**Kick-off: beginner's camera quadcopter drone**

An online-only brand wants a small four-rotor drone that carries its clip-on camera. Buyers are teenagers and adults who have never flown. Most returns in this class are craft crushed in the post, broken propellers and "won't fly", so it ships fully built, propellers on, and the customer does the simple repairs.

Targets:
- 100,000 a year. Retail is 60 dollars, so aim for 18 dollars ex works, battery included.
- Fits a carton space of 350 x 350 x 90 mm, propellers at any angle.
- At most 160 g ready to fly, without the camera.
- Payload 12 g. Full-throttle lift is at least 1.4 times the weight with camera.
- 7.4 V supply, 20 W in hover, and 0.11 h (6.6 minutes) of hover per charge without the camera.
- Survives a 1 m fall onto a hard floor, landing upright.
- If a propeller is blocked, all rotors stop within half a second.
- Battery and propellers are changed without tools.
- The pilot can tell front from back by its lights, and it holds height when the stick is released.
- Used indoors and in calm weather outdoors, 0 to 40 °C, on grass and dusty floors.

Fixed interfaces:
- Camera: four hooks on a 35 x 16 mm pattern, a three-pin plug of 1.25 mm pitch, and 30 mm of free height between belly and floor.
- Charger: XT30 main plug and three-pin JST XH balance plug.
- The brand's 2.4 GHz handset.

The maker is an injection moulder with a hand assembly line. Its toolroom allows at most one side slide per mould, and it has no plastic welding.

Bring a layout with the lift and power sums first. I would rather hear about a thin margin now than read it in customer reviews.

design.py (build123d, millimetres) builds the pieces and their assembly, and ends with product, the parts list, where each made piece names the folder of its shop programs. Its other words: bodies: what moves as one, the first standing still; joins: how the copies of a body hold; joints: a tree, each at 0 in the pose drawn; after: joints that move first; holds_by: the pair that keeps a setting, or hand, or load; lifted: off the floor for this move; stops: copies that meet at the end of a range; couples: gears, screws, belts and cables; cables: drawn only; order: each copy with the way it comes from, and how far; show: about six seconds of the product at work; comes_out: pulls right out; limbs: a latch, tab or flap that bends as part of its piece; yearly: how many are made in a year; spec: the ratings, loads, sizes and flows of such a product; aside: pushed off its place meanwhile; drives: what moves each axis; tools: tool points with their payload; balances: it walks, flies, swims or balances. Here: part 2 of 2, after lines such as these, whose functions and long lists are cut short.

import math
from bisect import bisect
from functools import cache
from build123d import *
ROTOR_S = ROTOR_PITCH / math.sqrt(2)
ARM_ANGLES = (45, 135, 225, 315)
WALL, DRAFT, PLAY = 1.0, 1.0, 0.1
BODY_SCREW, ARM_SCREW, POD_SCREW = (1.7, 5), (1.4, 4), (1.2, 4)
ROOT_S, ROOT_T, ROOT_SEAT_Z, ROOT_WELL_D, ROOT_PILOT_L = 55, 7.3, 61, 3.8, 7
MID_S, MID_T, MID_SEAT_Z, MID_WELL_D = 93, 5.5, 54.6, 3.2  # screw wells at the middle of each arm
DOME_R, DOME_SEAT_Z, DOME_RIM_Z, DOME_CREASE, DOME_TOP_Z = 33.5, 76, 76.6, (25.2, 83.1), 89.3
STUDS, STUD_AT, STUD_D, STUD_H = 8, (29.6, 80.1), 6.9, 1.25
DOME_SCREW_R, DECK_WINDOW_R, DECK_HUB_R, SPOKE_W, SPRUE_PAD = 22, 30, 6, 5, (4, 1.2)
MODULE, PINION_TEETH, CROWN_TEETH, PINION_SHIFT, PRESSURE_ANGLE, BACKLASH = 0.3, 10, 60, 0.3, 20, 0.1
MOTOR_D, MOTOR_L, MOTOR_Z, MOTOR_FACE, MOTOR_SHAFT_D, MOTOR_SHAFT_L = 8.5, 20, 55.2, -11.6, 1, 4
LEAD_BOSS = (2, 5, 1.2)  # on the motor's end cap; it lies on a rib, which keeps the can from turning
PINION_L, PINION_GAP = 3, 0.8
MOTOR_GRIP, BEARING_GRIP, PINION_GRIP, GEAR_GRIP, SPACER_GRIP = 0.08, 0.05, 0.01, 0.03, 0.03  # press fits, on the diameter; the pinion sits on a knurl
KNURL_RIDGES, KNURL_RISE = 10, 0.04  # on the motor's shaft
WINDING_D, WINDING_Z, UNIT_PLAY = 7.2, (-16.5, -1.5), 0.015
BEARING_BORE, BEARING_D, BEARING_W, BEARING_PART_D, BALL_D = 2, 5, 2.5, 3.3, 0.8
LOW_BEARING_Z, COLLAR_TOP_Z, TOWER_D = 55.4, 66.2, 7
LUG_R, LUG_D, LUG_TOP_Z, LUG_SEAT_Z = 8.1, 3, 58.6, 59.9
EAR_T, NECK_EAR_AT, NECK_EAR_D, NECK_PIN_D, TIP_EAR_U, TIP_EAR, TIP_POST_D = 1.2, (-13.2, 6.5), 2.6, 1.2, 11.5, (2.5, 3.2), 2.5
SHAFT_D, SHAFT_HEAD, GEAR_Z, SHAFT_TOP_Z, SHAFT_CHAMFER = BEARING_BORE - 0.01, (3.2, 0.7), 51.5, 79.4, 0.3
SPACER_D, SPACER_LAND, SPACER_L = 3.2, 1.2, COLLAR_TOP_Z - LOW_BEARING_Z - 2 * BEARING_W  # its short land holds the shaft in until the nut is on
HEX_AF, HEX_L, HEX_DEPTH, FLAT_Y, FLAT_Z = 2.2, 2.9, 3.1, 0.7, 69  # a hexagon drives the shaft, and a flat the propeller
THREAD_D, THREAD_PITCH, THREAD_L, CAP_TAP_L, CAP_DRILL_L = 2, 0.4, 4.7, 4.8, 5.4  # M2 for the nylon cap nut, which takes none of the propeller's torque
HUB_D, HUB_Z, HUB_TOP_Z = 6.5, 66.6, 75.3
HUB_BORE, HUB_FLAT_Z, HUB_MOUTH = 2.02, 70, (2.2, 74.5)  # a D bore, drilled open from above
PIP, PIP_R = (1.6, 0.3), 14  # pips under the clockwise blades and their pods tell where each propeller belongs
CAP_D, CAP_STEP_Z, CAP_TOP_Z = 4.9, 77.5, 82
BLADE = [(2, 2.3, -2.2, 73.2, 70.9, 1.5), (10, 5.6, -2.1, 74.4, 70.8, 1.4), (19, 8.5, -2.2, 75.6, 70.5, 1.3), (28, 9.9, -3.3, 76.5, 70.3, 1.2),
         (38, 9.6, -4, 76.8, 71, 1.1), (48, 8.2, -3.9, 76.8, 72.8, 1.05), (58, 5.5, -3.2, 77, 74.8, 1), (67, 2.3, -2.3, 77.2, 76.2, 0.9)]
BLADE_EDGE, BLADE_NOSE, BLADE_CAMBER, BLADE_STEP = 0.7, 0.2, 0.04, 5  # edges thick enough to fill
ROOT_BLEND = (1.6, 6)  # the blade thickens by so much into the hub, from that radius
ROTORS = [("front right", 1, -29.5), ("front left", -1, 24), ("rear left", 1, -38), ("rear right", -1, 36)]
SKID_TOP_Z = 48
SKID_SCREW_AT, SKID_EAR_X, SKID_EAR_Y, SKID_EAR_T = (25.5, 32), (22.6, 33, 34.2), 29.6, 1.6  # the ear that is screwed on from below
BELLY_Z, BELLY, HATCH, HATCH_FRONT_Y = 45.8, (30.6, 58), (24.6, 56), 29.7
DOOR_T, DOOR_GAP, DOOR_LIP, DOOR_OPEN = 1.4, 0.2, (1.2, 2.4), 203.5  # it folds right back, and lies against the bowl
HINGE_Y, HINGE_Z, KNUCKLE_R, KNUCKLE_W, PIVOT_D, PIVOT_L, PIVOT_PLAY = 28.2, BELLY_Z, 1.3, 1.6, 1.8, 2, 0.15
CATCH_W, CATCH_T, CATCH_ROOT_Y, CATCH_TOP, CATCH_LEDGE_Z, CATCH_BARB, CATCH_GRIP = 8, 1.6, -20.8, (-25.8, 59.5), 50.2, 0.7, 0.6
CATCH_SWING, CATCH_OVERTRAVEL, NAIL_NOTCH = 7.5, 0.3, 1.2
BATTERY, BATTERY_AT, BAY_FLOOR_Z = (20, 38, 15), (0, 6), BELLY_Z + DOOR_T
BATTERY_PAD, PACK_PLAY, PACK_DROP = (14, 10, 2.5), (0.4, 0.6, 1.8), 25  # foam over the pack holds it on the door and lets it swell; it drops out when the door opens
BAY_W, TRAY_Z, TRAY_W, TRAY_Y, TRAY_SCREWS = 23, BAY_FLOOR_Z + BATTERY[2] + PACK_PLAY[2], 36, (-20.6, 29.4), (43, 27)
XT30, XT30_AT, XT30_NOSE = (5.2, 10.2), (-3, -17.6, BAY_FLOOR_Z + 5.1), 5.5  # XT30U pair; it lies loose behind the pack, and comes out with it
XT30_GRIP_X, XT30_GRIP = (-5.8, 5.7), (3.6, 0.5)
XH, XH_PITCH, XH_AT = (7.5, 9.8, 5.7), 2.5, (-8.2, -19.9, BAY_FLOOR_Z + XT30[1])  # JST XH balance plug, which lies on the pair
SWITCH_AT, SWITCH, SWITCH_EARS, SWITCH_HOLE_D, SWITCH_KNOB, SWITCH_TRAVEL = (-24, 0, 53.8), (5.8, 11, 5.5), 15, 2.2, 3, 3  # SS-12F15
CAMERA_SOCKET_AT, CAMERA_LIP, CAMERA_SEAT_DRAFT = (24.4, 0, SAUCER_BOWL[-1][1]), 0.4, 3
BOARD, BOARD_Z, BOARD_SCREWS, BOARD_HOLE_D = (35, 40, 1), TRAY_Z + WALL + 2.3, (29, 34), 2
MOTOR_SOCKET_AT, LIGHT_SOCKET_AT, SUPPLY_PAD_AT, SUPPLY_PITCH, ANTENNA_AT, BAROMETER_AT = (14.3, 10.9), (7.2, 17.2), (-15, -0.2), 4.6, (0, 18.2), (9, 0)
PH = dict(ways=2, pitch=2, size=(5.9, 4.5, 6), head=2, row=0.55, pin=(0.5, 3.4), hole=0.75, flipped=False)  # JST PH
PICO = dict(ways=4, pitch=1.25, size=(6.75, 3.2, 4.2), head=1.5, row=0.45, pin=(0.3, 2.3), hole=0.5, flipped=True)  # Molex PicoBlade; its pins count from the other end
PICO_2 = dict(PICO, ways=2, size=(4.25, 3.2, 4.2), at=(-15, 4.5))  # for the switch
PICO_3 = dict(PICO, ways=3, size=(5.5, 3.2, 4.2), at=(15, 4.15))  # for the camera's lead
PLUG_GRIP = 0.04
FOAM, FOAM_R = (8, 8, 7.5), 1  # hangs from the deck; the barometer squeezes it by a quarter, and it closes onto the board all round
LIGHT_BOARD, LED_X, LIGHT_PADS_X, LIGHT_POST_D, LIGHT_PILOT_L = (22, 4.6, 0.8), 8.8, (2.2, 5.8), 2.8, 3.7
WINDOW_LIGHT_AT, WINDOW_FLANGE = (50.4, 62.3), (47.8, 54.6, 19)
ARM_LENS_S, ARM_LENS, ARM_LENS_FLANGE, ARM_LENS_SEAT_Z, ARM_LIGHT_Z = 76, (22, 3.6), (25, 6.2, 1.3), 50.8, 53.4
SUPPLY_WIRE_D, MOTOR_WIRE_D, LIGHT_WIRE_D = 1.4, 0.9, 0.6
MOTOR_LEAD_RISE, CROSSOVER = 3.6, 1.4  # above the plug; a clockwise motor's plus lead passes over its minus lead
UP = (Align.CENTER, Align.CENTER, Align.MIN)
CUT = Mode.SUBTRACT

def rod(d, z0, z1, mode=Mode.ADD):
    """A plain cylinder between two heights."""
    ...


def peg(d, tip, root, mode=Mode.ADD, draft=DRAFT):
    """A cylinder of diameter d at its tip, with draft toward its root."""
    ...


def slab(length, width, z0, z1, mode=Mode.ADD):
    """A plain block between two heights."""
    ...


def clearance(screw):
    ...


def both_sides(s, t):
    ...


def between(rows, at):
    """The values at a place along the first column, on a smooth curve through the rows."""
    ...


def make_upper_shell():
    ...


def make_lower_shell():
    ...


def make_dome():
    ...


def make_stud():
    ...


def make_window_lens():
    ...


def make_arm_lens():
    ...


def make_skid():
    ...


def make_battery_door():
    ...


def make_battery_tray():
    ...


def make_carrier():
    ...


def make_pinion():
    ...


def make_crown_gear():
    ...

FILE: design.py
def make_rotor_shaft():
    with BuildPart() as p:
        rod(SHAFT_D, GEAR_Z, SHAFT_TOP_Z)
        chamfer(p.edges().sort_by(Axis.Z)[-1], SHAFT_CHAMFER)
        rod(SHAFT_HEAD[0], GEAR_Z - SHAFT_HEAD[1], GEAR_Z)
        with BuildSketch(Plane.XY.offset(GEAR_Z)):
            RegularPolygon(HEX_AF / 2, 6, major_radius=False)
        extrude(amount=HEX_L)
        with Locations((0, FLAT_Y + SHAFT_D / 2)):
            slab(SHAFT_D, SHAFT_D, FLAT_Z, SHAFT_TOP_Z, CUT)
    return p.part


def make_bearing_spacer():
    mouth_r, land_r, lead = (SHAFT_D + PLAY) / 2, (SHAFT_D - SPACER_GRIP) / 2, (SPACER_L - SPACER_LAND) / 2
    with BuildPart() as p:
        with BuildSketch(Plane.XZ):
            Polygon((mouth_r, 0), (SPACER_D / 2 + 0.05, 0), (SPACER_D / 2 - 0.01, SPACER_L), (mouth_r, SPACER_L), (land_r, SPACER_L - lead), (land_r, lead), align=None)
        revolve(axis=Axis.Z)
    return p.part


def blade_line(r, side):
    """Leading edge, middle and trailing edge of the blade's top (1), camber line (0) or underside (-1)."""
    lead, trail, lead_z, trail_z, thick = between(BLADE, r)
    blend = ROOT_BLEND[0] * max((ROOT_BLEND[1] - r) / (ROOT_BLEND[1] - BLADE[0][0]), 0) ** 2
    middle = (r, (lead + trail) / 2, (lead_z + trail_z) / 2 + BLADE_CAMBER * (lead - trail) + side * (thick + 1.5 * blend) / 2)
    back, edge = abs(side) * (BLADE_NOSE + blend / 5), side * (BLADE_EDGE + blend) / 2
    return [(r, lead - back, lead_z + edge), middle, (r, trail + back, trail_z + edge)]


def blade_section(r):
    top, camber, under = (blade_line(r, side) for side in (1, 0, -1))
    return Wire([Edge.make_three_point_arc(*arc) for arc in (top, (top[2], camber[2], under[2]), under[::-1], (under[0], camber[0], top[0]))])


BLADE_RADII = [BLADE[0][0], HUB_D / 2, (HUB_D / 2 + ROOT_BLEND[1]) / 2, *range(BLADE[0][0] + BLADE_STEP, BLADE[-1][0] + 1, BLADE_STEP)]


def hub_bore():
    """The D bore, up to the gate. Its round lower end guides the shaft while the flat is found."""
    with BuildPart() as p:
        rod(HUB_BORE, COLLAR_TOP_Z, HUB_MOUTH[1])
        with BuildSketch(Plane.YZ):
            flat = FLAT_Y + (HUB_BORE - SHAFT_D) / 2
            Polygon((flat + 0.5, HUB_FLAT_Z - 0.8), (flat + 0.5, HUB_TOP_Z), (flat, HUB_TOP_Z), (flat, HUB_FLAT_Z), align=None)
        extrude(amount=HUB_BORE, both=True, mode=CUT)
        peg(HUB_BORE - 0.3, COLLAR_TOP_Z + 0.35, COLLAR_TOP_Z, draft=45)  # lead-in
    return p.part


@cache
def propeller_blank(hand):
    """The propeller before it is bored; a boss under the hub stands on the upper bearing's inner ring."""
    blade = Solid.make_loft([blade_section(r) for r in BLADE_RADII])
    boss_r, hub_r = SPACER_D / 2, HUB_D / 2
    with BuildPart() as p:
        with BuildSketch(Plane.XZ.rotated((0, 0, -90))):
            Polygon((0, COLLAR_TOP_Z), (boss_r, COLLAR_TOP_Z), (boss_r, HUB_Z), (hub_r - 0.15, HUB_Z), (hub_r, BLADE[0][4]), (hub_r, BLADE[0][3]),
                    (hub_r - 0.05, HUB_TOP_Z - 0.3), (hub_r - 0.35, HUB_TOP_Z), (0, HUB_TOP_Z), align=None)
        revolve(axis=Axis.Z)
        with PolarLocations(0, 2):
            add(blade if hand > 0 else mirror(blade, Plane.XZ, mode=Mode.PRIVATE))
            if hand < 0:
                _, y, z = blade_line(PIP_R, -1)[1]
                with Locations((PIP_R, -y)):
                    peg(PIP[0], z - 2 * PIP[1], z + 2 * PIP[1], draft=5)
    return p.part


def propeller(hand):
    mouth_r, mouth_z = HUB_MOUTH[0] / 2, HUB_MOUTH[1]
    with BuildPart() as p:
        add(propeller_blank(hand))
        add(hub_bore(), mode=CUT)
        with BuildSketch(Plane.XZ):
            Polygon((0, HUB_TOP_Z), (0, mouth_z - mouth_r / math.tan(math.radians(59))), (mouth_r, mouth_z), (mouth_r, HUB_TOP_Z), align=None)
        revolve(axis=Axis.Z, mode=CUT)
    return p.part


def make_propeller_a():
    return propeller(1)


def make_propeller_b():
    return propeller(-1)


def cap_blank():
    """The cap nut as moulded, without its hole."""
    shoulder, r = CAP_TOP_Z - 1.1 * CAP_D / 2, CAP_D / 2
    with BuildPart() as p:
        with BuildSketch(Plane.XZ):
            with BuildLine():
                Polyline((0, CAP_TOP_Z), (0, HUB_TOP_Z), (r + 0.1, HUB_TOP_Z), (r + 0.07, CAP_STEP_Z), (r, CAP_STEP_Z), (r - 0.03, shoulder))
                EllipticalCenterArc((0, shoulder), r - 0.03, CAP_TOP_Z - shoulder, start_angle=0, arc_size=90)
            make_face()
        revolve(axis=Axis.Z)
    return p.part


def make_propeller_cap():
    core_r, floor_z = (THREAD_D - THREAD_PITCH) / 2, HUB_TOP_Z + CAP_DRILL_L
    with BuildPart() as p:
        add(cap_blank())
        rod(THREAD_D, HUB_TOP_Z, HUB_TOP_Z + CAP_TAP_L, CUT)
        rod(2 * core_r, HUB_TOP_Z, floor_z, CUT)
        with Locations((0, 0, floor_z)):
            Cone(core_r, 0, core_r / math.tan(math.radians(59)), align=UP, mode=CUT)
    return p.part


# ---- Boards
def socket_places(kind):
    """Where the sockets stand on the flight board, in the order of the arms; their pins lie in a row along their own x."""
    if "at" in kind:
        return [Pos(kind["at"]) * Rot(0, 0, math.copysign(90, kind["at"][0]))]
    x, y = MOTOR_SOCKET_AT if kind is PH else LIGHT_SOCKET_AT
    signs = ((1, 1), (-1, 1), (-1, -1), (1, -1))
    return [Pos(sx * x, sy * y) * Rot(0, 0, -90 * sx if kind is PH else 90 - 90 * sy) for sx, sy in signs]


def pin_places(kind):
    return [Pos((k - (kind["ways"] - 1) / 2) * kind["pitch"], kind["row"]) for k in range(kind["ways"])]


def make_flight_board():
    with BuildPart() as p:
        with BuildSketch():
            RectangleRounded(*BOARD[:2], 3)
            with GridLocations(*BOARD_SCREWS, 2, 2):
                Circle(BOARD_HOLE_D / 2, mode=CUT)
            for kind in (PH, PICO, PICO_2, PICO_3):
                with Locations(*socket_places(kind)), Locations(*pin_places(kind)):
                    Circle(kind["hole"] / 2, mode=CUT)
        extrude(amount=BOARD[2])
    return p.part


def light_strip():
    with BuildPart() as p:
        with BuildSketch():
            RectangleRounded(*LIGHT_BOARD[:2], 1)
            Circle(clearance(POD_SCREW) / 2, mode=CUT)
        extrude(amount=LIGHT_BOARD[2])
    return p.part


def make_light_board():
    return light_strip()


def make_nose_light_board():
    return light_strip()


def foam_pad(size):
    with BuildPart() as p:
        with BuildSketch():
            RectangleRounded(*size[:2], FOAM_R)
        extrude(amount=size[2])
    return p.part


def make_barometer_foam():
    return foam_pad(FOAM)


def make_battery_pad():
    return foam_pad(BATTERY_PAD)


# ---- Bought parts
def make_screw(size):
    d, length = size
    with BuildPart() as p:
        with BuildSketch(Plane.XZ):
            Polygon((0, -length), (0.1 * d, -length), (d / 2, 0.8 * d - length), (d / 2, 0), (0.95 * d, 0), (0.95 * d, 0.48 * d), (0.66 * d, 0.83 * d), (0, 0.83 * d), align=None)
        revolve(axis=Axis.Z)
        with PolarLocations(0, 2, angular_range=180):
            slab(d, 0.22 * d, 0.35 * d, d, CUT)
    return p.part


def race(more):
    """The inner ring's outside with its row of balls, or with more the outer ring's inside."""
    rod(BEARING_PART_D + 2 * more, 0, BEARING_W, CUT if more else Mode.ADD)
    rod(BEARING_PART_D + BALL_D + 2 * more, (BEARING_W - BALL_D) / 2 - more, (BEARING_W + BALL_D) / 2 + more, CUT if more else Mode.ADD)


def make_bearing_outer_ring():
    with BuildPart() as p:
        rod(BEARING_D, 0, BEARING_W)
        race(UNIT_PLAY)
    return p.part


def make_bearing_inner_ring():
    with BuildPart() as p:
        race(0)
        rod(BEARING_BORE, 0, BEARING_W, CUT)
    return p.part


def make_motor():
    with BuildPart() as p:
        rod(MOTOR_D, -MOTOR_L, 0)
        chamfer(p.edges().filter_by(GeomType.CIRCLE), 0.3)
        slab(*LEAD_BOSS[:2], -MOTOR_L - LEAD_BOSS[2], -MOTOR_L)
        rod(MOTOR_SHAFT_D + 2 * UNIT_PLAY, 1 - MOTOR_L, 0, CUT)
        rod(WINDING_D + 0.4, WINDING_Z[0] - 2 * UNIT_PLAY, WINDING_Z[1] + 2 * UNIT_PLAY, CUT)
    return p.part


def make_motor_rotor():
    with BuildPart() as p:
        rod(MOTOR_SHAFT_D, 1.1 - MOTOR_L, MOTOR_SHAFT_L)
        chamfer(p.edges().sort_by(Axis.Z)[-1], 0.15)
        rod(WINDING_D, *WINDING_Z)
        with BuildSketch(Plane.XY.offset(PINION_GAP + 0.3)):
            with PolarLocations(MOTOR_SHAFT_D / 2 + KNURL_RISE - 0.1, KNURL_RIDGES):
                RegularPolygon(0.1, 4)
        extrude(amount=PINION_L - 0.6)
    return p.part


def make_battery():
    with BuildPart() as p:
        Box(*BATTERY, align=UP)
        fillet(p.edges().filter_by(Axis.Y), 2)
    return p.part


def keyed_nose(kind, mode, grip=0):
    length, width, height = kind["size"]
    slab(length - 1 + grip, width - 1 + grip, 1.2, height, mode)
    with Locations((0, -width / 2 + 0.3)):
        slab(1, 0.6, 2, height, mode)


def make_socket(kind):
    with BuildPart() as p:
        Box(*kind["size"], align=UP)
        keyed_nose(kind, CUT)
        with Locations(*pin_places(kind)):
            rod(kind["pin"][0], -kind["pin"][1], 0)
    return p.part


def make_plug(kind):
    length, width, height = kind["size"]
    with BuildPart() as p:
        keyed_nose(kind, Mode.ADD, PLUG_GRIP)
        slab(length, width, height, height + kind["head"])
    return p.part


def xt30_outline(less):
    """The XT30's keyed section: square at the plus end, round at the minus end."""
    with BuildSketch(Plane.YZ) as s:
        SlotOverall(XT30[1] - 2 * less, XT30[0] - 2 * less, rotation=90)
        Rectangle(XT30[0] - 2 * less, XT30[1] / 2 - less, align=(Align.CENTER, Align.MIN))
    return s.sketch


def make_battery_socket():
    with BuildPart() as p:
        extrude(Pos(2, 0, 0) * xt30_outline(0), amount=-11)
        with both_sides(XT30_GRIP_X[0], XT30[0] / 2):
            Box(XT30_GRIP[0], 2 * XT30_GRIP[1], XT30[1], mode=CUT)
        extrude(Pos(2, 0, 0) * xt30_outline(0.7), amount=-XT30_NOSE, mode=CUT)
    return p.part


def make_battery_plug():
    with BuildPart() as p:
        extrude(Pos(2, 0, 0) * xt30_outline(0), amount=7)
        with both_sides(XT30_GRIP_X[1], XT30[0] / 2):
            Box(XT30_GRIP[0], 2 * XT30_GRIP[1], XT30[1], mode=CUT)
        extrude(Pos(2, 0, 0) * xt30_outline(0.7 - PLUG_GRIP / 2), amount=-XT30_NOSE)
    return p.part


def make_balance_plug():
    length, width, height = XH
    with BuildPart() as p:
        slab(length, width - 1.6, 0, height - 1.6)
        with Locations((length / 2 - 0.5, 0)):
            slab(1, width, 0, height)
        with GridLocations(1, 2 * XH_PITCH, 1, 2):
            slab(length, 0.8, 0, height - 0.9)  # key ribs
        with Locations((-length / 2, 0)), GridLocations(1, XH_PITCH, 1, 3):
            slab(length, 0.9, 1.5, 2.4, CUT)
    return p.part


def make_switch():
    width, length, height = SWITCH
    with BuildPart() as p:
        with BuildSketch():
            RectangleRounded(width, SWITCH_EARS + 4.5, 1)
            with GridLocations(1, SWITCH_EARS, 1, 2):
                Circle(SWITCH_HOLE_D / 2, mode=CUT)
        extrude(amount=0.8)
        slab(width, length, 0, height)
        slab(SWITCH_KNOB + PLAY, SWITCH_KNOB + SWITCH_TRAVEL, 0, 1, CUT)
        slab(width - 1, length - 1, 1, 3.5, CUT)
        with GridLocations(1, SWITCH_TRAVEL, 1, 3):
            slab(1.6, 0.6, height, height + 2.2)
    return p.part


def make_switch_knob():
    with BuildPart() as p:
        slab(SWITCH_KNOB, SWITCH_KNOB, -7, 1.05)
        slab(SWITCH[0] - 1 - PLAY, SWITCH[1] - 1 - SWITCH_TRAVEL, 1.02, 3.48)
    return p.part


# ---- Where things stand
ARM = [Rot(0, 0, a) for a in ARM_ANGLES]
POD = [arm * Pos(ROTOR_S, 0) for arm in ARM]
MOTOR = [pod * Pos(MOTOR_FACE, 0, MOTOR_Z) * Rot(0, 90, 0) for pod in POD]
ROTOR = [Pos(pod.position) * Rot(0, 0, angle) for pod, (_, _, angle) in zip(POD, ROTORS)]
PINION_TURN = [Rot(0, 0, (arm - angle) * CROWN_TEETH / PINION_TEETH) for arm, (_, _, angle) in zip(ARM_ANGLES, ROTORS)]
SEGMENT = [Rot(0, 0, 90 * k) for k in range(4)]
ARM_LIGHT_BACK = [arm * Pos(ARM_LENS_S, 0, ARM_LIGHT_Z + LIGHT_BOARD[2]) for arm in ARM]
ARM_LIGHT = [place * Rot(0, 180, 0) for place in ARM_LIGHT_BACK]
WINDOW_LIGHT = [segment * Pos(WINDOW_LIGHT_AT[0], 0, WINDOW_LIGHT_AT[1] - LIGHT_BOARD[2]) * Rot(0, 0, 90) for segment in SEGMENT]
NOSE_LIGHTS, OTHER_LIGHTS = ARM_LIGHT[:2] + WINDOW_LIGHT[1:2], ARM_LIGHT[2:] + WINDOW_LIGHT[:1] + WINDOW_LIGHT[2:]  # red at the nose, blue elsewhere
ON_BOARD = Pos(0, 0, BOARD_Z + BOARD[2])
BEARING_Z = (LOW_BEARING_Z, COLLAR_TOP_Z - BEARING_W)
HEAD_DOWN = Rot(180, 0, 0)
CAMERA_SOCKET = Pos(CAMERA_SOCKET_AT) * Pos(0, 0, PICO_3["size"][2]) * Rot(0, 0, 90) * HEAD_DOWN


def corners(size, z):
    return [Pos(sx * size[0] / 2, sy * size[1] / 2, z) for sx, sy in ((1, 1), (-1, 1), (-1, -1), (1, -1))]


# ---- Wiring
def at(place, x=0, y=0, z=0):
    return (place * Pos(x, y, z)).position


def lead(d, colour, points, body="frame", end=None):
    """A wire along straight runs, bent at each corner to a little over three diameters. Its end may lie on another body."""
    points = [Vector(p) for p in points]
    ways = [(b - a).normalized() for a, b in zip(points, points[1:])]
    through = [(points[0], ways[0])]
    for corner, a, b in zip(points[1:], ways, ways[1:]):
        back = max(3.2 * d * math.tan(math.radians(a.get_angle(b)) / 2), d)
        through += [(corner - a * back, a), (corner + b * back, b)]
    through.append((points[-1], ways[-1]))
    bodies = [body] * (len(through) - 1) + [end or body]
    return {"d": d, "finish": colour + " plastic", "through": [[on, [round(v, 2) for v in p], [round(v, 3) for v in way]] for on, (p, way) in zip(bodies, through)]}


def plug_pins(kind, k):
    """Where the wires leave the plug that serves arm k, from pin 1 on."""
    top = kind["size"][2] + kind["head"]
    pins = [at(ON_BOARD * socket_places(kind)[k] * pin, z=top) for pin in pin_places(kind)]
    return pins[::-1] if kind["flipped"] else pins


def motor_leads(k):
    """Plus on pin 1 and minus on pin 2: red and blue on the anticlockwise rotors, white and black on the clockwise ones, where they change sides at the motor."""
    arm, hand = ARM[k], ROTORS[k][1]
    for pin, side, colour in zip(plug_pins(PH, k), (hand, -hand), ("red", "blue") if hand > 0 else ("white", "black")):
        t, top = 1.6 * side, pin + (0, 0, MOTOR_LEAD_RISE + (CROSSOVER if colour == "white" else 0))
        yield lead(MOTOR_WIRE_D, colour, [pin, top, at(arm, 25, t - 3 * hand, top.Z), at(arm, 28, t - 3 * hand, 66), at(arm, 43, t, 57),
                                          at(arm, ROOT_S + 8, t, 57), at(arm, MID_S - 6, t, MOTOR_Z), at(arm, ROTOR_S + MOTOR_FACE - MOTOR_L - LEAD_BOSS[2], t, MOTOR_Z)])


def light_leads(k):
    """Pins 1 and 2 to the windows of the saucer segment before the arm, pins 3 and 4 to the light under it; plus on the odd pins."""
    arm, hand, pins = ARM[k], ROTORS[k][1], plug_pins(PICO, k)
    to_window, to_arm = pins[:2], pins[2:]
    for n, (pad_x, colour) in enumerate(zip(LIGHT_PADS_X, ("red", "black"))):
        pin, pad, z = to_arm[n], at(ARM_LIGHT[k], pad_x), 58.6 - 1.4 * n
        top, out = pin + (0, 0, 2.1), Vector(0, math.copysign(1, pin.Y))
        yield lead(LIGHT_WIRE_D, colour, [pin, top, top + out * 5, at(arm, 33, 5 * hand, z + 7), at(arm, 45, 0, z), (pad.X, pad.Y, z), pad])
        pin, pad = to_window[n], at(WINDOW_LIGHT[k], pad_x)
        top, z = pin + (0, 0, 2.1), pad.Z - 2.3
        round_arm = [at(SEGMENT[k], 24, 25.5 + n, 71), at(SEGMENT[k], 36 + 1.4 * n, 15, 62)] if hand > 0 else [at(SEGMENT[k], 34, pad_x, 64)]
        yield lead(LIGHT_WIRE_D, colour, [pin, top, top + out * (6.6 + n), *round_arm, at(SEGMENT[k], 42, pad_x, z), (pad.X, pad.Y, z), pad])


def pole(x, side):
    """A point on the line of the XT30's plus (1) or minus (-1) pin."""
    return at(Pos(XT30_AT), x, 0, side * 2.5)

def pack_leads():
    """The main leads and the three balance wires leave the pack's rear end. The main pair is folded beside the catch."""
    end_y, fold_y, top = BATTERY_AT[1] - BATTERY[1] / 2, -HATCH[1] / 2 + 1.2, BAY_FLOOR_Z + BATTERY[2]
    yield lead(SUPPLY_WIRE_D, "red", [(6, end_y, top - 1), (5, fold_y, top + 0.4), (10.6, fold_y, pole(0, 1).Z), pole(13.6, 1), pole(9, 1)], "pack")
    yield lead(SUPPLY_WIRE_D, "black", [(8.4, end_y, top - 3.4), (5.6, fold_y, top - 4.6), (10.6, fold_y, pole(0, -1).Z), pole(13.6, -1), pole(9, -1)], "pack")
    for k, colour in enumerate(("black", "blue", "red")):
        pin = at(Pos(XH_AT), XH[0] / 2, (1 - k) * XH_PITCH, 3.2)
        yield lead(MOTOR_WIRE_D, colour, [(1.4 * k - 0.6, end_y, pin.Z), (1.4 * k - 0.6, pin.Y, pin.Z), pin], "pack")


def supply_leads():
    """The socket's leads are soldered to the board on the bench. They lie in a loop, long enough for the socket to hang well below the hatch."""
    plus, minus = (at(ON_BOARD, *SUPPLY_PAD_AT) - (0, y, 0) for y in (0, SUPPLY_PITCH))
    yield lead(SUPPLY_WIRE_D, "red", [plus, plus + (0, 0, 5.2), (-24, 7, 72.6), (-30, 17, 63), (-40, 9, 58), (-35, XT30_AT[1], pole(0, 1).Z + 1), pole(-9, 1)], end="socket")
    yield lead(SUPPLY_WIRE_D, "black", [minus, minus + (0, 0, 5.2), (-25, 4, 72), (-29, 14, 61), (-37, 7, 56), (-33, XT30_AT[1], pole(0, 1).Z - 1), pole(-11, -1), pole(-9, -1)], end="socket")


def switch_leads():
    for pin, y in zip(sorted(plug_pins(PICO_2, 0), key=lambda p: -p.Y), (SWITCH_TRAVEL, 0)):
        tag, top = at(Pos(SWITCH_AT), 0, y, SWITCH[2] + 2.2), pin + (0, 0, 2.1)
        yield lead(LIGHT_WIRE_D, "yellow", [tag, tag + (0, 0, 4), top + (-6, 0, 0), top, pin])


def camera_leads():
    tails = sorted((at(CAMERA_SOCKET * pin, z=-PICO_3["pin"][1]) for pin in pin_places(PICO_3)), key=lambda p: -p.Y)
    for pin, tail, colour in zip(plug_pins(PICO_3, 0), tails, ("red", "black", "yellow")):
        top = pin + (0, 0, 2.1)
        yield lead(LIGHT_WIRE_D, colour, [tail, tail + (0, 0, 6), top + (6, 1, 0), top, pin])


def antenna_lead():
    foot = at(ON_BOARD, *ANTENNA_AT)
    return lead(LIGHT_WIRE_D, "white", [foot, foot + (0, 0, 3), foot + (0, 11, 3), at(ARM[0], 27, 22, 59), at(ARM[0], 30, 18, 54.2)])


# ---- Order of assembly
def copies(name, count, first=1):
    return [f"{name}-{k}" for k in range(first, first + count)]


def put(names, way=None, travel=20):
    return {"put": [names] if isinstance(names, str) else names, **({"from": [round(v, 4) for v in way], "travel": travel} if way is not None else {})}


ABOVE, BELOW = (0, 0, 1), (0, 0, -1)
PROPELLERS = ["Propeller A-1", "Propeller B-1", "Propeller A-2", "Propeller B-2"]
PACK = ["Battery-1", "Battery plug-1", "Balance plug-1"]
OUTWARD = [at(arm, 1) for arm in ARM]


def drive_steps(k):
    n, bearing = k + 1, lambda j: [f"Bearing outer ring-{j}", f"Bearing inner ring-{j}"]
    return [{"group": f"motor {n}", "steps": [put([f"Motor-{n}", f"Motor rotor-{n}"]), put(f"Pinion-{n}", OUTWARD[k], 8)]},
            {"group": f"shaft {n}", "steps": [put(f"Rotor shaft-{n}"), put(f"Crown gear-{n}", ABOVE, 30)]},
            {"group": f"drive {n}", "steps": [put(f"Carrier-{n}"), put(bearing(2 * n - 1), BELOW, 10), put(f"@shaft {n}", BELOW, 30),
                                              put(f"Bearing spacer-{n}", ABOVE, 24), put(bearing(2 * n), ABOVE, 18), put(f"@motor {n}", -OUTWARD[k], 20)]}]


if __name__ == "__main__":
    stud, window_lens, arm_lens, skid, light_board = make_stud(), make_window_lens(), make_arm_lens(), make_skid(), make_light_board()
    carrier, pinion, crown_gear, rotor_shaft, cap = make_carrier(), make_pinion(), make_crown_gear(), make_rotor_shaft(), make_propeller_cap()
    propeller_a, propeller_b, motor, motor_rotor = make_propeller_a(), make_propeller_b(), make_motor(), make_motor_rotor()
    outer_ring, inner_ring, spacer, nose_light_board = make_bearing_outer_ring(), make_bearing_inner_ring(), make_bearing_spacer(), make_nose_light_board()
    body_screw, arm_screw, pod_screw = (make_screw(size) for size in (BODY_SCREW, ARM_SCREW, POD_SCREW))
    motor_socket, motor_plug, light_socket, light_plug = make_socket(PH), make_plug(PH), make_socket(PICO), make_plug(PICO)
    assembly = Compound(children=[
        Location() * make_lower_shell(),  # Lower shell-1
        Location() * make_upper_shell(),  # Upper shell-1
        Location() * make_dome(),  # Dome-1
        *[Rot(0, 0, 360 / STUDS * k) * stud for k in range(STUDS)],  # Stud
        *[place * window_lens for place in SEGMENT],  # Window lens
        *[arm * Pos(ARM_LENS_S, 0) * arm_lens for arm in ARM],  # Arm lens
        *[place * light_board for place in OTHER_LIGHTS],  # Light board
        *[place * nose_light_board for place in NOSE_LIGHTS],  # Nose light board
        *[place * skid for place in SEGMENT[::2]],  # Skid
        Location() * make_battery_door(),  # Battery door-1
        Location() * make_battery_tray(),  # Battery tray-1
        Pos(*BATTERY_AT, TRAY_Z - BATTERY_PAD[2]) * make_battery_pad(),  # Battery pad-1
        Pos(*BATTERY_AT, BAY_FLOOR_Z) * make_battery(),  # Battery-1
        Pos(XT30_AT) * make_battery_socket(),  # Battery socket-1
        Pos(XT30_AT) * make_battery_plug(),  # Battery plug-1
        Pos(XH_AT) * make_balance_plug(),  # Balance plug-1
        Pos(SWITCH_AT) * make_switch(),  # Power switch-1
        Pos(SWITCH_AT) * Pos(0, SWITCH_TRAVEL / 2) * make_switch_knob(),  # Switch knob-1
        Pos(0, 0, BOARD_Z) * make_flight_board(),  # Flight board-1
        Pos(*BAROMETER_AT, DOME_SEAT_Z - WALL - FOAM[2]) * make_barometer_foam(),  # Barometer foam-1
        *[ON_BOARD * place * motor_socket for place in socket_places(PH)],  # Motor socket
        *[ON_BOARD * place * motor_plug for place in socket_places(PH)],  # Motor plug
        *[ON_BOARD * place * light_socket for place in socket_places(PICO)],  # Light socket
        *[ON_BOARD * place * light_plug for place in socket_places(PICO)],  # Light plug
        ON_BOARD * socket_places(PICO_2)[0] * make_socket(PICO_2),  # Switch socket-1
        ON_BOARD * socket_places(PICO_2)[0] * make_plug(PICO_2),  # Switch plug-1
        ON_BOARD * socket_places(PICO_3)[0] * make_socket(PICO_3),  # Camera header-1
        ON_BOARD * socket_places(PICO_3)[0] * make_plug(PICO_3),  # Camera lead plug-1
        CAMERA_SOCKET * make_socket(PICO_3),  # Camera socket-1
        *[pod * carrier for pod in POD],  # Carrier
        *[place * motor for place in MOTOR],  # Motor
        *[place * turn * motor_rotor for place, turn in zip(MOTOR, PINION_TURN)],  # Motor rotor
        *[place * turn * Pos(0, 0, PINION_GAP) * pinion for place, turn in zip(MOTOR, PINION_TURN)],  # Pinion
        *[place * crown_gear for place in ROTOR],  # Crown gear
        *[place * rotor_shaft for place in ROTOR],  # Rotor shaft
        *[pod * Pos(0, 0, z) * outer_ring for pod in POD for z in BEARING_Z],  # Bearing outer ring
        *[pod * Pos(0, 0, z) * inner_ring for pod in POD for z in BEARING_Z],  # Bearing inner ring
        *[pod * Pos(0, 0, LOW_BEARING_Z + BEARING_W) * spacer for pod in POD],  # Bearing spacer
        *[place * propeller_a for place in ROTOR[0::2]],  # Propeller A
        *[place * propeller_b for place in ROTOR[1::2]],  # Propeller B
        *[place * cap for place in ROTOR],  # Propeller cap
        *[pod * Pos(TIP_EAR_U, 0, MOTOR_Z + EAR_T) * pod_screw for pod in POD],  # Carrier screw
        *[pod * Rot(0, 0, 120 * k) * Pos(LUG_R, 0, LUG_SEAT_Z) * pod_screw for pod in POD for k in range(3)],  # Pod screw
        *[arm * Pos(MID_S, side * MID_T, MID_SEAT_Z) * HEAD_DOWN * arm_screw for arm in ARM for side in (1, -1)],  # Arm screw
        *[arm * Pos(ROOT_S, side * ROOT_T, ROOT_SEAT_Z) * HEAD_DOWN * body_screw for arm in ARM for side in (1, -1)],  # Shell screw
        *[place * Pos(DOME_SCREW_R, 0, DOME_SEAT_Z - WALL) * HEAD_DOWN * body_screw for place in SEGMENT],  # Dome screw
        *[place * HEAD_DOWN * body_screw for place in corners([2 * v for v in SKID_SCREW_AT], SKID_TOP_Z - SKID_EAR_T)],  # Skid screw
        *[place * pod_screw for place in ARM_LIGHT_BACK + [light * Pos(0, 0, LIGHT_BOARD[2]) for light in WINDOW_LIGHT]],  # Light screw
        *[place * body_screw for place in corners(TRAY_SCREWS, TRAY_Z + WALL)],  # Tray screw
        *[ON_BOARD * place * body_screw for place in corners(BOARD_SCREWS, 0)],  # Board screw
        *[Pos(SWITCH_AT) * Pos(0, side * SWITCH_EARS / 2, 0.8) * body_screw for side in (1, -1)],  # Switch screw
    ])

GLOSS, SATIN = "#161618 plastic", "#28282b plastic"
MOTOR_UNIT = "coreless brushed motor 8520, 7.4 V 1.4 A, 1.5 mN m at 40000 rpm, 2.1 ohm, with a knurled shaft and a lead boss"
BEARING_UNIT = "ball bearing MR52ZZ 2 x 5 x 2.5"
PACK_UNIT = "lithium-polymer battery 2S 7.4 V 360 mAh 25C with protection board and thermistor, XT30U plug and JST XH balance plug"  # the thermistor works the pack's own board
SWITCH_UNIT = "slide switch SS-12F15 with ears, 50 V 0.5 A"
RATIO, TOP_RPM = CROWN_TEETH / PINION_TEETH, 6600
cap_thread = lambda male, z0, z1: {"threads": [{"male": male, "d": THREAD_D, "pitch": THREAD_PITCH, "from": [0, 0, z0], "to": [0, 0, z1]}]}
made = lambda folder, material, finish: {"folder": folder, "material": material, "finish": finish}
screw = lambda size, finish="nickel": {"bought": f"TAPPING {size[0]}x{size[1]}", "finish": finish}
unit = lambda name, material, finish, grams: {"bought": name, "material": material, "finish": finish, "grams": grams}

product = {
    "name": "Saucer quadcopter with four geared rotors",
    "yearly": 100000,
    "pieces": {
        "Lower shell": made("lower_shell", "ABS", GLOSS),
        "Upper shell": made("upper_shell", "ABS", GLOSS),
        "Dome": made("dome", "ABS", SATIN),
        "Stud": made("stud", "ABS", "chrome"),
        "Window lens": made("window_lens", "PS", "clear"),
        "Arm lens": made("arm_lens", "PC", "clear"),
        "Light board": made("light_board", "FR4", "black plastic"),
        "Nose light board": made("nose_light_board", "FR4", "black plastic"),
        "Skid": made("skid", "PP", SATIN),
        "Battery door": made("battery_door", "ABS", GLOSS),
        "Battery tray": made("battery_tray", "ABS", SATIN),
        "Flight board": made("flight_board", "FR4", "red plastic"),
        "Barometer foam": made("barometer_foam", "foam", "dark grey foam"),
        "Battery pad": made("battery_pad", "foam", "dark grey foam"),
        "Carrier": made("carrier", "PA6", SATIN),
        "Pinion": made("pinion", "PA6", "#d9d2b8 plastic"),
        "Crown gear": made("crown_gear", "acetal (POM)", "white plastic"),
        "Bearing spacer": made("bearing_spacer", "PA6", "#d9d2b8 plastic"),
        "Rotor shaft": made("rotor_shaft", "stainless steel 420", "stainless steel") | cap_thread(True, SHAFT_TOP_Z, SHAFT_TOP_Z - THREAD_L),
        "Propeller A": made("propeller_a", "PA6", SATIN),
        "Propeller B": made("propeller_b", "PA6", SATIN),
        "Propeller cap": made("propeller_cap", "PA6", SATIN) | cap_thread(False, HUB_TOP_Z, HUB_TOP_Z + CAP_TAP_L),
        "Motor": unit(MOTOR_UNIT, "steel", "nickel", 4.2),
        "Motor rotor": unit(MOTOR_UNIT, "steel", "steel", 0.8),
        "Bearing outer ring": unit(BEARING_UNIT, "bearing steel 100Cr6", "steel", 0.13),
        "Bearing inner ring": unit(BEARING_UNIT, "bearing steel 100Cr6", "steel", 0.07),
        "Battery": unit(PACK_UNIT, "plastic", "silver plastic", 22),
        "Battery plug": unit(PACK_UNIT, "PA6", "black plastic", 0.9),
        "Balance plug": unit(PACK_UNIT, "PA6", "white plastic", 0.2),
        "Battery socket": unit("XT30U socket 15 A", "PA6", "black plastic", 0.9),
        "Power switch": unit(SWITCH_UNIT, "steel", "nickel", 0.9),
        "Switch knob": unit(SWITCH_UNIT, "PA6", "black plastic", 0.1),
        "Motor socket": unit("JST PH socket, 2 ways, 2 A", "PA6", "white plastic", 0.12),
        "Motor plug": unit("JST PH plug, 2 ways, 2 A", "PA6", "white plastic", 0.1),
        "Light socket": unit("Molex PicoBlade socket, 4 ways, 1 A", "PA6", "white plastic", 0.08),
        "Light plug": unit("Molex PicoBlade plug, 4 ways, 1 A", "PA6", "white plastic", 0.06),
        "Switch socket": unit("Molex PicoBlade socket, 2 ways, 1 A", "PA6", "white plastic", 0.05),
        "Switch plug": unit("Molex PicoBlade plug, 2 ways, 1 A", "PA6", "white plastic", 0.04),
        "Camera header": unit("Molex PicoBlade socket, 3 ways, 1 A", "PA6", "white plastic", 0.06),
        "Camera lead plug": unit("Molex PicoBlade plug, 3 ways, 1 A", "PA6", "white plastic", 0.05),
        "Camera socket": unit("Molex PicoBlade socket on a lead, 3 ways, 1 A", "PA6", "white plastic", 0.06),
        "Carrier screw": screw(POD_SCREW, "blackened steel"),
        "Light screw": screw(POD_SCREW, "blackened steel"),
        "Pod screw": screw(POD_SCREW, "blackened steel"),
        "Arm screw": screw(ARM_SCREW, "blackened steel"),
        **{name: screw(BODY_SCREW) for name in ("Shell screw", "Dome screw", "Skid screw", "Tray screw", "Board screw", "Switch screw")},
    },
    "bodies": {
        "frame": ["Lower shell-1"],
        **{f"{name} rotor": [f"Rotor shaft-{k + 1}", f"Crown gear-{k + 1}", *copies("Bearing inner ring", 2, 2 * k + 1), f"Bearing spacer-{k + 1}", PROPELLERS[k], f"Propeller cap-{k + 1}"]
           for k, (name, _, _) in enumerate(ROTORS)},
        **{f"{name} armature": [f"Motor rotor-{k + 1}", f"Pinion-{k + 1}"] for k, (name, _, _) in enumerate(ROTORS)},
        "door": ["Battery door-1"],
        "pack": PACK,
        "socket": ["Battery socket-1"],
        "knob": ["Switch knob-1"],
    },
    "joins": [
        *[[stud_copy, "Dome-1", "glue"] for stud_copy in copies("Stud", STUDS)],
        ["Barometer foam-1", "Upper shell-1", "glue"], ["Battery pad-1", "Battery tray-1", "glue"],
        *[join for n in range(1, 5) for join in (
            [f"Window lens-{n}", "Upper shell-1", "glue"], [f"Arm lens-{n}", "Lower shell-1", "glue"],
            [f"Motor socket-{n}", "Flight board-1", "solder"], [f"Motor plug-{n}", f"Motor socket-{n}", "press"],
            [f"Light socket-{n}", "Flight board-1", "solder"], [f"Light plug-{n}", f"Light socket-{n}", "press"],
            [f"Motor-{n}", f"Carrier-{n}", "press"], [f"Pinion-{n}", f"Motor rotor-{n}", "press"], [f"Crown gear-{n}", f"Rotor shaft-{n}", "press"],
            [f"Bearing outer ring-{2 * n - 1}", f"Carrier-{n}", "press"], [f"Bearing spacer-{n}", f"Rotor shaft-{n}", "press"])],
        ["Switch socket-1", "Flight board-1", "solder"], ["Switch plug-1", "Switch socket-1", "press"],
        ["Camera header-1", "Flight board-1", "solder"], ["Camera lead plug-1", "Camera header-1", "press"], ["Camera socket-1", "Lower shell-1", "glue"],
    ],
    "joints": [
        *[{"name": f"{name} rotor", "type": "hinge", "on": "frame", "moves": f"{name} rotor", "at": at(POD[k], z=HUB_Z), "axis": [0, 0, hand]} for k, (name, hand, _) in enumerate(ROTORS)],
        *[{"name": f"{name} motor", "type": "hinge", "on": "frame", "moves": f"{name} armature", "at": at(MOTOR[k]), "axis": OUTWARD[k] * -hand} for k, (name, hand, _) in enumerate(ROTORS)],
        {"name": "door", "type": "hinge", "on": "frame", "moves": "door", "at": [0, HINGE_Y, HINGE_Z], "axis": [1, 0, 0], "range": [0, DOOR_OPEN],
         "after": {"catch": CATCH_SWING}, "holds_by": ["catch", "Lower shell-1"], "lifted": True},
        {"name": "pack", "type": "slide", "on": "frame", "moves": "pack", "at": [*BATTERY_AT, BAY_FLOOR_Z], "axis": [0, 0, -1], "range": [0, PACK_DROP],
         "after": {"catch": CATCH_SWING, "door": DOOR_OPEN}, "comes_out": True, "holds_by": ["Battery door-1", "Battery-1"], "lifted": True},  # it drops into the hand when the door opens
        {"name": "unplug", "type": "slide", "on": "pack", "moves": "socket", "at": XT30_AT, "axis": [-1, 0, 0], "range": [0, XT30_NOSE + 2],
         "after": {"catch": CATCH_SWING, "door": DOOR_OPEN, "pack": PACK_DROP}, "comes_out": True, "holds_by": ["Battery plug-1", "Battery socket-1"], "lifted": True},
        {"name": "switch", "type": "slide", "on": "frame", "moves": "knob", "at": SWITCH_AT, "axis": [0, -1, 0], "range": [0, SWITCH_TRAVEL], "holds_by": ["Switch knob-1", "Power switch-1"]},
    ],
    "stops": [{"joint": "switch", "at": end, "between": ["Switch knob-1", "Power switch-1"]} for end in (0, SWITCH_TRAVEL)]
    + [{"joint": "door", "at": DOOR_OPEN, "between": ["Battery door-1", "Lower shell-1"]}],
    "limbs": [{"name": "catch", "of": "Battery door-1", "box": [[-CATCH_W / 2 - 0.5, -HATCH[1] / 2 - 1, BELLY_Z - 1], [CATCH_W / 2 + 0.5, CATCH_TOP[0] + CATCH_T + 0.2, CATCH_TOP[1] - CATCH_T]],
               "at": [0, CATCH_TOP[0] + 0.4, CATCH_TOP[1] - CATCH_T], "axis": [1, 0, 0], "range": [0, CATCH_SWING]}],
    "couples": [{"follows": f"{name} motor", "drive": f"{name} rotor", "ratio": RATIO, "between": [f"Pinion-{k + 1}", f"Crown gear-{k + 1}"]} for k, (name, _, _) in enumerate(ROTORS)],
    "drives": [{"joint": f"{name} rotor", "by": [f"Motor-{k + 1}", f"Motor rotor-{k + 1}"], "rated": 0.005, "peak": 0.008, "speed": TOP_RPM * 360 / 60} for k, (name, _, _) in enumerate(ROTORS)],
    "tools": [{"on": "Lower shell-1", "at": [0, 0, BELLY_Z], "payload_kg": 0.012}],  # the optional camera, midway between its four slots
    "balances": True,
    # Rails: VBAT, 7.4 V from the pack (9 A), through the XT30 pair on 22 AWG leads to J1: 2.6 A in hover, 5.6 A at full throttle. The pack's protection board is the fuse.
    #        SWITCHED, 0.3 A from VBAT through the power switch, by plug J11, to the regulator U5, and by plug J12 to the camera socket.
    #        +3V3 from U5, for the controller U1, the radio U2, the inertial sensor U3 and the barometer U4, all on the flight board.
    # Motors 1 to 4: from the low-side transistors Q1 to Q4 with flyback diodes, by plugs J2 to J5 (2 A) and a 28 AWG pair in each arm; 1.4 A each at full throttle.
    #        A blocked motor would take 4 A from a full pack. U1 reads each motor's shunt in every pulse, narrows the pulses to 2 A rms, and stops all four after 0.2 s of that.
    # Lights: eight boards of 10 mA, switched by Q5, by plugs J6 to J9 and a 32 AWG pair each. The antenna is a quarter-wave wire on J10, open at its end.
    # Like plugs have like pins: J2 to J5 carry VBAT on pin 1 and the switched return on pin 2; J6 to J9 carry VBAT on pins 1 and 3 and the return on 2 and 4.
    # There are no brakes or encoders. The switch is drawn on; when it is off, the pull-downs hold all five transistors off, and so stop the drives.
    "cables": [*pack_leads(), *supply_leads(), *switch_leads(), *camera_leads(), *[wire for k in range(4) for wire in (*motor_leads(k), *light_leads(k))], antenna_lead()],
    "order": [
        put("Lower shell-1"),
        put(copies("Arm lens", 4), ABOVE), put(copies("Light board", 5) + copies("Nose light board", 3), ABOVE), put(copies("Light screw", 8), ABOVE),
        put(["Power switch-1", "Switch knob-1"], ABOVE), put(copies("Switch screw", 2), ABOVE), put("Camera socket-1", BELOW),
        put("Battery door-1", ABOVE, 25),
        {"group": "tray", "steps": [put("Battery tray-1"), put("Battery pad-1", BELOW)]},
        put("@tray", ABOVE), put(copies("Tray screw", 4), ABOVE, 10),
        {"group": "board", "steps": [put("Flight board-1"), put(copies("Motor socket", 4) + copies("Light socket", 4) + ["Switch socket-1", "Camera header-1"], ABOVE, 10)]},
        put("@board", ABOVE, 10), put(copies("Board screw", 4), ABOVE, 12),
        *[step for k in range(4) for step in (*drive_steps(k), put(f"@drive {k + 1}", ABOVE), put(f"Carrier screw-{k + 1}", ABOVE, 30))],
        put(copies("Motor plug", 4) + copies("Light plug", 4) + ["Switch plug-1", "Camera lead plug-1"], ABOVE, 10),
        {"group": "dome", "steps": [put("Dome-1"), put(copies("Stud", STUDS), ABOVE, 12)]},
        {"group": "top", "steps": [put("Upper shell-1"), put("@dome", ABOVE, 10), put(copies("Dome screw", 4), BELOW, 25), put("Barometer foam-1", BELOW),
                                   put(copies("Window lens", 4), BELOW, 15)]},
        put("@top", ABOVE, 30),
        put(copies("Shell screw", 8) + copies("Arm screw", 8), BELOW), put(copies("Pod screw", 12), ABOVE),
        put(copies("Skid", 2), BELOW, 10), put(copies("Skid screw", 4), BELOW),
        put(PROPELLERS, ABOVE, 16),
        put(copies("Propeller cap", 4), ABOVE, 8),
        # The socket hangs out of the hatch on the board's leads. The pack is plugged in there, and goes in last, with the door out of its way
        {"group": "pack", "steps": [put(PACK), put("Battery socket-1", (-1, 0, 0), 8)]},
        put("@pack", BELOW, PACK_DROP) | {"aside": {"Battery door-1": [0, HATCH[1] + 2, -18]}},
    ],
    "show": [
        {"light": True, "seconds": 0.5},
        *[{"move": {f"{name} rotor": 360 * turns for name, _, _ in ROTORS}, "seconds": seconds, "steady": True} for turns, seconds in ((1, 1.5), (4, 1.5), (10, 2), (11, 1))],
    ],
    "spec": {"size": [None, None, 90], "grams": 130, "volts": 7.4, "watts": 20, "run_hours": 0.11},
}
